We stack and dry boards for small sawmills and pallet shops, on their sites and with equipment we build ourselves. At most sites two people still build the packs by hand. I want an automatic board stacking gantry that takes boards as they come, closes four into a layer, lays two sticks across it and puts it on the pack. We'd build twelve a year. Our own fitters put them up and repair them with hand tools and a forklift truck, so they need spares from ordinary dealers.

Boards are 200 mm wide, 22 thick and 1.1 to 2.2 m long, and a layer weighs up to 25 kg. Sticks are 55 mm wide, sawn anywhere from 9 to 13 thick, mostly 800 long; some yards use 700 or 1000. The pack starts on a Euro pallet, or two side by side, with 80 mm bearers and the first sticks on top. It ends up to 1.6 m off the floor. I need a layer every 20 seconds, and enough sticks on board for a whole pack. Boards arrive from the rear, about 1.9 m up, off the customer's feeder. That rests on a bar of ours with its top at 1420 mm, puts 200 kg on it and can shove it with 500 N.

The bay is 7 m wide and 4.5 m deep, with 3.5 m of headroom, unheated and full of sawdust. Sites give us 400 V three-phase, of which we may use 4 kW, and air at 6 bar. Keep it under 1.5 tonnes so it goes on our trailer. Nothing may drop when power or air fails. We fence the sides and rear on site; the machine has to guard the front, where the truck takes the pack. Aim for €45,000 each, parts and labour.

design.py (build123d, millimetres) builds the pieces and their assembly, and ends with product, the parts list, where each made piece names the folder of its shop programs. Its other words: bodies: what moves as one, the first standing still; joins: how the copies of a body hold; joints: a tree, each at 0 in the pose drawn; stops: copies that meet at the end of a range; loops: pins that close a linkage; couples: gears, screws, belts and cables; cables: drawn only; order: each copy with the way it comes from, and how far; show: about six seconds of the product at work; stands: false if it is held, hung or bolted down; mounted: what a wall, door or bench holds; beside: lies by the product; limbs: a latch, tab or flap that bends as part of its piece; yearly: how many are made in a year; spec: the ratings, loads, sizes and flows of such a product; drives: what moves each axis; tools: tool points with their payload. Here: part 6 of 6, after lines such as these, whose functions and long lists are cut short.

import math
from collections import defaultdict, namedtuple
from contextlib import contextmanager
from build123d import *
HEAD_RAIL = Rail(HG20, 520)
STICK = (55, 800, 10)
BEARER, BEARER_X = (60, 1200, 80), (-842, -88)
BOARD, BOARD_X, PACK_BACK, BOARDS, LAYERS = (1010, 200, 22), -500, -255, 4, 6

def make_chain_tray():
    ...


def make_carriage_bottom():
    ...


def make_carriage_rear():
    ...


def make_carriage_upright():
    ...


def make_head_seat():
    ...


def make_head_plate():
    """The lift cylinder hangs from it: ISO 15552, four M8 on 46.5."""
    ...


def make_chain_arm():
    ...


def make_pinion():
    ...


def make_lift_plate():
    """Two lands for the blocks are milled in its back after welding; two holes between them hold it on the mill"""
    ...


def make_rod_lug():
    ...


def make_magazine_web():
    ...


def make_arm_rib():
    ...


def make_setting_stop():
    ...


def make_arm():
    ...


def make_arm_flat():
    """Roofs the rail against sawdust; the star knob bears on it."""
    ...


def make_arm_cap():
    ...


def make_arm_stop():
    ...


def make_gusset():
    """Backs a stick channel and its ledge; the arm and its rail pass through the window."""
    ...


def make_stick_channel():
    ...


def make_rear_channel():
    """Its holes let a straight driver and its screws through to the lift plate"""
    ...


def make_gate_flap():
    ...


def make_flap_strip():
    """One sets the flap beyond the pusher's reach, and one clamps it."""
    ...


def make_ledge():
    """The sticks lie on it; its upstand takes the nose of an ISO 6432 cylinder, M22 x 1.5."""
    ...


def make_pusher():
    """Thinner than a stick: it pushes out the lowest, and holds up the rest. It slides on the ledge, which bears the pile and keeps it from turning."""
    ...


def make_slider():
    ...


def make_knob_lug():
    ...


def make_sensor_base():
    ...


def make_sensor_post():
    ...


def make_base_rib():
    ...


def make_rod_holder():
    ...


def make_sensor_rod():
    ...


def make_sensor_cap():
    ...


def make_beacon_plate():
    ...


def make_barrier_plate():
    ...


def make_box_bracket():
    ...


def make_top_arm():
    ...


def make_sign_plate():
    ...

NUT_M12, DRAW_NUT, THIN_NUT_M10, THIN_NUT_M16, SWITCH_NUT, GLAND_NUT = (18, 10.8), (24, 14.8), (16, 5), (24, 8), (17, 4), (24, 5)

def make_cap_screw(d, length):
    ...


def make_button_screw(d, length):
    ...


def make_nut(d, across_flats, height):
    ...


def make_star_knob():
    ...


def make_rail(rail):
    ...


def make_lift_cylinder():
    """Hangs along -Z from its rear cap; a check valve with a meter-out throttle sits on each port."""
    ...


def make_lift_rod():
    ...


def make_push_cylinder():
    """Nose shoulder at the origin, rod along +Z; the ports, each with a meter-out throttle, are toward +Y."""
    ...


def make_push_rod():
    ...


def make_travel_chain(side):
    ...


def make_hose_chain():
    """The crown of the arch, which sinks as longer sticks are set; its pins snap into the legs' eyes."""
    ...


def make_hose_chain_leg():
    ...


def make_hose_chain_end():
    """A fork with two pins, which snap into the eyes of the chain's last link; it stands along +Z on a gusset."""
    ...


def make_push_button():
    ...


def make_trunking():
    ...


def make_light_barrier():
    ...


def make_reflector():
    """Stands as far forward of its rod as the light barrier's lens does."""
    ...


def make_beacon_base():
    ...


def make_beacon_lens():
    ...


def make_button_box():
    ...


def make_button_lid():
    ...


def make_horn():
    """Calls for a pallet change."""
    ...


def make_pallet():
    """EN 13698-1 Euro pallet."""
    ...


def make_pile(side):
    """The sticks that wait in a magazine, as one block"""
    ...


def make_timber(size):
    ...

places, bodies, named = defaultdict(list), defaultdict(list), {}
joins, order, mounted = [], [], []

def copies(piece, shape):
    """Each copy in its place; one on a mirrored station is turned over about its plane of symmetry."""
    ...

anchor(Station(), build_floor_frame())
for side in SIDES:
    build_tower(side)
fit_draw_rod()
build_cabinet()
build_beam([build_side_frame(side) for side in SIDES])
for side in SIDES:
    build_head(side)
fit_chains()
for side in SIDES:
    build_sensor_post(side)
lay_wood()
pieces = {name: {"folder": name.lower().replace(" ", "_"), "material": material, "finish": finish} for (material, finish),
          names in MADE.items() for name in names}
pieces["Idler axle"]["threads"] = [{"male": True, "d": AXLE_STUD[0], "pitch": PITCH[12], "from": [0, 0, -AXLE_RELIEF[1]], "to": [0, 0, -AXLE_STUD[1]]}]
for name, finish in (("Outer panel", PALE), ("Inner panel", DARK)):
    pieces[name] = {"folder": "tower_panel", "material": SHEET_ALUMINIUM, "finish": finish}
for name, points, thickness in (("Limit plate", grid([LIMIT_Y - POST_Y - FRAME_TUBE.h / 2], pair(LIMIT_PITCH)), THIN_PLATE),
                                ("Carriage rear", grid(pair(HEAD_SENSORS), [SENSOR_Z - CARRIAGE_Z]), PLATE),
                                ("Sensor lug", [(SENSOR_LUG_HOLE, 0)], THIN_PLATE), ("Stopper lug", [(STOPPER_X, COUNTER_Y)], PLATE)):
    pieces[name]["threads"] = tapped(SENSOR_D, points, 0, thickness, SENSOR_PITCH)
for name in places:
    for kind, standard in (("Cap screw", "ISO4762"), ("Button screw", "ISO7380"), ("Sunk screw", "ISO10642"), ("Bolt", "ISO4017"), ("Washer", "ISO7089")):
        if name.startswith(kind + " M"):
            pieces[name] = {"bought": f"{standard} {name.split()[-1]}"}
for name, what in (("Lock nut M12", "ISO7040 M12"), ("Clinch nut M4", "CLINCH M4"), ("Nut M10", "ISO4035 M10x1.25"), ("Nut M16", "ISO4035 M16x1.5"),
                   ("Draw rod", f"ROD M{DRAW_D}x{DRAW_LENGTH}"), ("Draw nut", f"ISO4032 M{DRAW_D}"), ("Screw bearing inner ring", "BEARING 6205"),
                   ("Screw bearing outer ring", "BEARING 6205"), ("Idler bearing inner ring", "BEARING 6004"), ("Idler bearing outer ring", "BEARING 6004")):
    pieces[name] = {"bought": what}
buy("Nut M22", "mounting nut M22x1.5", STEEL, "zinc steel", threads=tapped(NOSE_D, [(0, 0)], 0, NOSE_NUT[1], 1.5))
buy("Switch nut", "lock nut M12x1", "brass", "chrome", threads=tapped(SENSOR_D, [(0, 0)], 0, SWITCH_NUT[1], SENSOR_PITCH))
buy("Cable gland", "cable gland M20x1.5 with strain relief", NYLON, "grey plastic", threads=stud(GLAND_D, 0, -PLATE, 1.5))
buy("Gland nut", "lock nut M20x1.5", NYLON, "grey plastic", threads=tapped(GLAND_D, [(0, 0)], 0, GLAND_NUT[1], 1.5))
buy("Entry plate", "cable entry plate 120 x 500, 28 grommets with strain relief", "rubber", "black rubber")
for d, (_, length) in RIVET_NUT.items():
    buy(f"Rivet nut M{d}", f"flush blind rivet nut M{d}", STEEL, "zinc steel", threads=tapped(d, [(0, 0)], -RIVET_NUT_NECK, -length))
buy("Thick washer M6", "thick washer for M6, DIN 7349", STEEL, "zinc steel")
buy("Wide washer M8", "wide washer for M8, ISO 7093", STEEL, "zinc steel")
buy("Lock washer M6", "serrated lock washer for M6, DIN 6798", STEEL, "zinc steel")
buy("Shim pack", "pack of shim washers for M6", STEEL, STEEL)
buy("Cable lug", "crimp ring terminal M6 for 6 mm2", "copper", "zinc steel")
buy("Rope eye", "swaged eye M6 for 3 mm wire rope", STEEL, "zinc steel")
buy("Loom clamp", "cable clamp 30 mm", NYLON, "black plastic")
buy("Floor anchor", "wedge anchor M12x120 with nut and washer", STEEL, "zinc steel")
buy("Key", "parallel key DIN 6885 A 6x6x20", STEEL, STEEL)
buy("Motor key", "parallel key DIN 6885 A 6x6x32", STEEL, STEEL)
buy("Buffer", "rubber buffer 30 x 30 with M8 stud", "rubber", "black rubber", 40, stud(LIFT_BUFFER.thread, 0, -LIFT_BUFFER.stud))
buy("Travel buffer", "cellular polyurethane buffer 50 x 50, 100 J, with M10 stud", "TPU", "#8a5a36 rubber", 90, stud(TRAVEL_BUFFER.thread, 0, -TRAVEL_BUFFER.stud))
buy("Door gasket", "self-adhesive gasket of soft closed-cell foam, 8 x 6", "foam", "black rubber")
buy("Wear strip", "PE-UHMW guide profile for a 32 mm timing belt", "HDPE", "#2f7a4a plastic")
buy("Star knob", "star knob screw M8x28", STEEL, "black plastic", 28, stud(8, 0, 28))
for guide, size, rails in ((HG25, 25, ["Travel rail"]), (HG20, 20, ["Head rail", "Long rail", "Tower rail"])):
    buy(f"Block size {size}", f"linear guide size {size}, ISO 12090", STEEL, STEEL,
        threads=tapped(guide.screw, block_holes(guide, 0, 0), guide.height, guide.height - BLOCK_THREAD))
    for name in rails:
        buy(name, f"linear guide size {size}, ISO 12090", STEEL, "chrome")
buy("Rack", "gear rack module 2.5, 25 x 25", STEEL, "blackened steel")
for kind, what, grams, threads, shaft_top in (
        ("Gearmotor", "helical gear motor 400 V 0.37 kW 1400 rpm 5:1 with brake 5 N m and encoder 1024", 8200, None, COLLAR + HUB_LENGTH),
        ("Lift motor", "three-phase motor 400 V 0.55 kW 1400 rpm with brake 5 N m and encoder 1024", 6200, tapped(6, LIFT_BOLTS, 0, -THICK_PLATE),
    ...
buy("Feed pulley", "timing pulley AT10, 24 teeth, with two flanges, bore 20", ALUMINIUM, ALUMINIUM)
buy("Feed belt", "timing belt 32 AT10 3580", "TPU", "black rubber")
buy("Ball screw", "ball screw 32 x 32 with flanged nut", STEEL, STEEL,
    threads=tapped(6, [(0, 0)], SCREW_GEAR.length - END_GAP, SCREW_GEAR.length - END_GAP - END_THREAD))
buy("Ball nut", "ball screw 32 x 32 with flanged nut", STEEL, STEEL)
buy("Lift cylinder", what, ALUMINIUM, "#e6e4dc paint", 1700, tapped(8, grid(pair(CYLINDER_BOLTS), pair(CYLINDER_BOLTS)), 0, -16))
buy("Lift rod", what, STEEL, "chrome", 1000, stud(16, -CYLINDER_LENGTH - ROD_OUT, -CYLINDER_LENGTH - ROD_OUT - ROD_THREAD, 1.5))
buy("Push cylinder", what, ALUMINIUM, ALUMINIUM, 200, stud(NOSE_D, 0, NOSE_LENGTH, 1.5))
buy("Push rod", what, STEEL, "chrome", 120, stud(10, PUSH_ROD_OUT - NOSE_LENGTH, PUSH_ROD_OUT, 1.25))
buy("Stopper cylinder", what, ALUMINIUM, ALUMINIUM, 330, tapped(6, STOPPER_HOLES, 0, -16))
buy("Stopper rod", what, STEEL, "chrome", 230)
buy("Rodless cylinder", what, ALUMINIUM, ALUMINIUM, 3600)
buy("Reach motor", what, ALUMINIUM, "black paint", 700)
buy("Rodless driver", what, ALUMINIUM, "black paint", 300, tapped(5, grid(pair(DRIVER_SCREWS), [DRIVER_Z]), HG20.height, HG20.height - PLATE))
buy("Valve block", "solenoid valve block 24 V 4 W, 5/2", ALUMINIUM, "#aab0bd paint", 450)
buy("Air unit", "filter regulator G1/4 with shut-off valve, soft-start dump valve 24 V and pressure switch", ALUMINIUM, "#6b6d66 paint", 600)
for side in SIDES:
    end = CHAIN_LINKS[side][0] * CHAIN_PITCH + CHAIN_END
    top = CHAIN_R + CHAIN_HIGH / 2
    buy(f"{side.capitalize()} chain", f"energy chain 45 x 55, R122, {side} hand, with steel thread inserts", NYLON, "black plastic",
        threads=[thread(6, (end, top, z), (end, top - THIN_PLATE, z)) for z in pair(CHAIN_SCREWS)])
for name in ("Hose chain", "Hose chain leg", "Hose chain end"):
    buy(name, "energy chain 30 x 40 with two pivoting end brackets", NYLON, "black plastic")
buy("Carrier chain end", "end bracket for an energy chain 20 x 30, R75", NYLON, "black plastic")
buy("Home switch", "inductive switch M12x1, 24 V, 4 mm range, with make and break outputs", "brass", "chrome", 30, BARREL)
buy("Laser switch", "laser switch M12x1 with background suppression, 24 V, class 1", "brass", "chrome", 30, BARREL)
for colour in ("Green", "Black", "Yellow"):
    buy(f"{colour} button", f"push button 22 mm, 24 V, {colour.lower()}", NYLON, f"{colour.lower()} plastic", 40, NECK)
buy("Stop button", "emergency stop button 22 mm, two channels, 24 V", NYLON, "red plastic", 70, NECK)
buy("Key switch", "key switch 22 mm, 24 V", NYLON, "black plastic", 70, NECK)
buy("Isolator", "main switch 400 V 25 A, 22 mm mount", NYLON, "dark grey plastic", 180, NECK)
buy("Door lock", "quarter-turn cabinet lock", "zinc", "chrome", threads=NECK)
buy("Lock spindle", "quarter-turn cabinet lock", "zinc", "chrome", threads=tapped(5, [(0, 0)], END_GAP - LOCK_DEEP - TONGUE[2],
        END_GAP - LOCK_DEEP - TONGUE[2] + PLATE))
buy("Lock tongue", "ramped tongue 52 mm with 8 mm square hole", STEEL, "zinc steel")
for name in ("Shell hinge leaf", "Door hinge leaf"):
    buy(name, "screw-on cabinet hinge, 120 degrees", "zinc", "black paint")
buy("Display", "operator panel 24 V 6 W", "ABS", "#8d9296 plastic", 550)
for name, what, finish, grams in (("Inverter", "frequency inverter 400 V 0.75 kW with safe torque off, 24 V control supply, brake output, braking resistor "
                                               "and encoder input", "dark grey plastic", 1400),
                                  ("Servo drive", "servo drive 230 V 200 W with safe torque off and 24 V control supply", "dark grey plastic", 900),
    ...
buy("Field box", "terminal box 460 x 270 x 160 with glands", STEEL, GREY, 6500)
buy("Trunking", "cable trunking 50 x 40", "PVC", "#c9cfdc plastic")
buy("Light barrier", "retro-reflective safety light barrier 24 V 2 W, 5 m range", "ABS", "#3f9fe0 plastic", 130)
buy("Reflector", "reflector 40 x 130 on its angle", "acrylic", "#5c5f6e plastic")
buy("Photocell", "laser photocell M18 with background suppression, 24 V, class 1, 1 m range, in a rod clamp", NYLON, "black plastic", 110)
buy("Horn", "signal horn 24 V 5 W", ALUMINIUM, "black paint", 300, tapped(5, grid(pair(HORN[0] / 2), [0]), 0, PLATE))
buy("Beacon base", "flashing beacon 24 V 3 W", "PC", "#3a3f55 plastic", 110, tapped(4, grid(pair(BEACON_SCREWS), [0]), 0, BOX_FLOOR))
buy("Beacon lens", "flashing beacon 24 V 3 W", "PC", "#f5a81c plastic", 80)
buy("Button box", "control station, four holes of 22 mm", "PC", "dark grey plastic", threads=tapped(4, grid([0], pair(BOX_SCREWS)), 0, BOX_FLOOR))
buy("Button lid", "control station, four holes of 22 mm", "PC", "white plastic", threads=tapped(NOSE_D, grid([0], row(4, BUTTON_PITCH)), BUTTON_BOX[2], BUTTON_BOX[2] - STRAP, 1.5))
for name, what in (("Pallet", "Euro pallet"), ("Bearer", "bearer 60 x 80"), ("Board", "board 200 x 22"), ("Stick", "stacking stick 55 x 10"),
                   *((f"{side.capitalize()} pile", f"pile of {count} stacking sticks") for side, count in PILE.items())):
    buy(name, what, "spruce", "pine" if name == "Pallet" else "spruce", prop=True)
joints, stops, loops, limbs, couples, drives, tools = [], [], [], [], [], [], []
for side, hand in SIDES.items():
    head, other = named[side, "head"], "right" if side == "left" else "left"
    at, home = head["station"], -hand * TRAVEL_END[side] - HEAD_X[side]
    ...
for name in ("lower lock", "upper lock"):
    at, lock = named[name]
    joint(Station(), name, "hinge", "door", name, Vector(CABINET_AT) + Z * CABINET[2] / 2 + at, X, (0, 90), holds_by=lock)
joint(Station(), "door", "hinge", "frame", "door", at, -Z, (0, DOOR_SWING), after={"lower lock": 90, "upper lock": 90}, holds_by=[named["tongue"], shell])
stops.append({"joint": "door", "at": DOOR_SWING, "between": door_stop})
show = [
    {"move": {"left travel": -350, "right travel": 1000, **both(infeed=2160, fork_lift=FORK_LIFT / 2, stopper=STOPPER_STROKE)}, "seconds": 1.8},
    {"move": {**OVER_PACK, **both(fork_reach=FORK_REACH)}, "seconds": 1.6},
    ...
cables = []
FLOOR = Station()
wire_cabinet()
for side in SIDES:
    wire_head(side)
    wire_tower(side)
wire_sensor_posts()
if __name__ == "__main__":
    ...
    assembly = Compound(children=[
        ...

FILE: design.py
        *copies("Carriage bottom", make_carriage_bottom()),  # Carriage bottom
        *copies("Carriage upright", make_carriage_upright()),  # Carriage upright
        *copies("Head seat", make_head_seat()),  # Head seat
        *copies("Head plate", make_head_plate()),  # Head plate
        *copies("Chain arm", make_chain_arm()),  # Chain arm
        *copies("Carriage rear", make_carriage_rear()),  # Carriage rear
        *copies("Pinion", make_pinion()),  # Pinion
        *copies("Cap screw M4x16", make_cap_screw(4, 16)),  # Cap screw M4x16
        *copies("Head rail", make_rail(HEAD_RAIL)),  # Head rail
        *copies("Lift plate", make_lift_plate()),  # Lift plate
        *copies("Rod lug", make_rod_lug()),  # Rod lug
        *copies("Arm", make_arm()),  # Arm
        *copies("Arm flat", make_arm_flat()),  # Arm flat
        *copies("Arm rib", make_arm_rib()),  # Arm rib
        *copies("Arm cap", make_arm_cap()),  # Arm cap
        *copies("Magazine web", make_magazine_web()),  # Magazine web
        *copies("Gusset", make_gusset()),  # Gusset
        *copies("Stick channel", make_stick_channel()),  # Stick channel
        *copies("Rear channel", make_rear_channel()),  # Rear channel
        *copies("Gate flap", make_gate_flap()),  # Gate flap
        *copies("Flap strip", make_flap_strip()),  # Flap strip
        *copies("Ledge", make_ledge()),  # Ledge
        *copies("Setting stop", make_setting_stop()),  # Setting stop
        *copies("Cap screw M5x14", make_cap_screw(5, 14)),  # Cap screw M5x14
        *copies("Lift cylinder", make_lift_cylinder()),  # Lift cylinder
        *copies("Lift rod", make_lift_rod()),  # Lift rod
        *copies("Nut M16", make_nut(16, *THIN_NUT_M16)),  # Nut M16
        *copies("Push cylinder", make_push_cylinder()),  # Push cylinder
        *copies("Push rod", make_push_rod()),  # Push rod
        *copies("Nut M10", make_nut(10, *THIN_NUT_M10)),  # Nut M10
        *copies("Pusher", make_pusher()),  # Pusher
        *copies("Hose chain leg", make_hose_chain_leg()),  # Hose chain leg
        *copies("Hose chain", make_hose_chain()),  # Hose chain
        *copies("Slider", make_slider()),  # Slider
        *copies("Knob lug", make_knob_lug()),  # Knob lug
        *copies("Star knob", make_star_knob()),  # Star knob
        *copies("Hose chain end", make_hose_chain_end()),  # Hose chain end
        *copies("Arm stop", make_arm_stop()),  # Arm stop
        *copies("Chain tray", make_chain_tray()),  # Chain tray
        *copies("Left chain", make_travel_chain("left")),  # Left chain
        *copies("Button screw M6x12", make_button_screw(6, 12)),  # Button screw M6x12
        *copies("Right chain", make_travel_chain("right")),  # Right chain
        *copies("Sensor base", make_sensor_base()),  # Sensor base
        *copies("Sensor post", make_sensor_post()),  # Sensor post
        *copies("Base rib", make_base_rib()),  # Base rib
        *copies("Rod holder", make_rod_holder()),  # Rod holder
        *copies("Sensor rod", make_sensor_rod()),  # Sensor rod
        *copies("Beacon plate", make_beacon_plate()),  # Beacon plate
        *copies("Box bracket", make_box_bracket()),  # Box bracket
        *copies("Barrier plate", make_barrier_plate()),  # Barrier plate
        *copies("Light barrier", make_light_barrier()),  # Light barrier
        *copies("Cap screw M4x30", make_cap_screw(4, 30)),  # Cap screw M4x30
        *copies("Beacon base", make_beacon_base()),  # Beacon base
        *copies("Beacon lens", make_beacon_lens()),  # Beacon lens
        *copies("Button box", make_button_box()),  # Button box
        *copies("Button lid", make_button_lid()),  # Button lid
        *copies("Button screw M4x12", make_button_screw(4, 12)),  # Button screw M4x12
        *copies("Yellow button", make_push_button()),  # Yellow button
        *copies("Trunking", make_trunking()),  # Trunking
        *copies("Sensor cap", make_sensor_cap()),  # Sensor cap
        *copies("Top arm", make_top_arm()),  # Top arm
        *copies("Sign plate", make_sign_plate()),  # Sign plate
        *copies("Reflector", make_reflector()),  # Reflector
        *copies("Horn", make_horn()),  # Horn
        *copies("Pallet", make_pallet()),  # Pallet
        *copies("Bearer", make_timber(BEARER)),  # Bearer
        *copies("Stick", make_timber(STICK)),  # Stick
        *copies("Board", make_timber(BOARD)),  # Board
        *copies("Left pile", make_pile("left")),  # Left pile
        *copies("Right pile", make_pile("right")),  # Right pile
    ])

product = {
    "name": "Board stacking gantry",
    "yearly": 12,
    "pieces": pieces,
    "bodies": dict(bodies),
    "joins": joins,  # welds are MAG fillets, TIG on the cabinet's sheet
    "joints": joints,
    "stops": stops,
    "loops": loops,
    "couples": couples,
    "limbs": limbs,
    "drives": drives,
    "tools": tools,
    "cables": cables,
    "order": order,
    "show": show,
    "stands": False,
    "mounted": mounted,
    "beside": [named["pallet"]],
    "spec": {"grams": 1250000, "volts": 400, "watts": 4000},
}
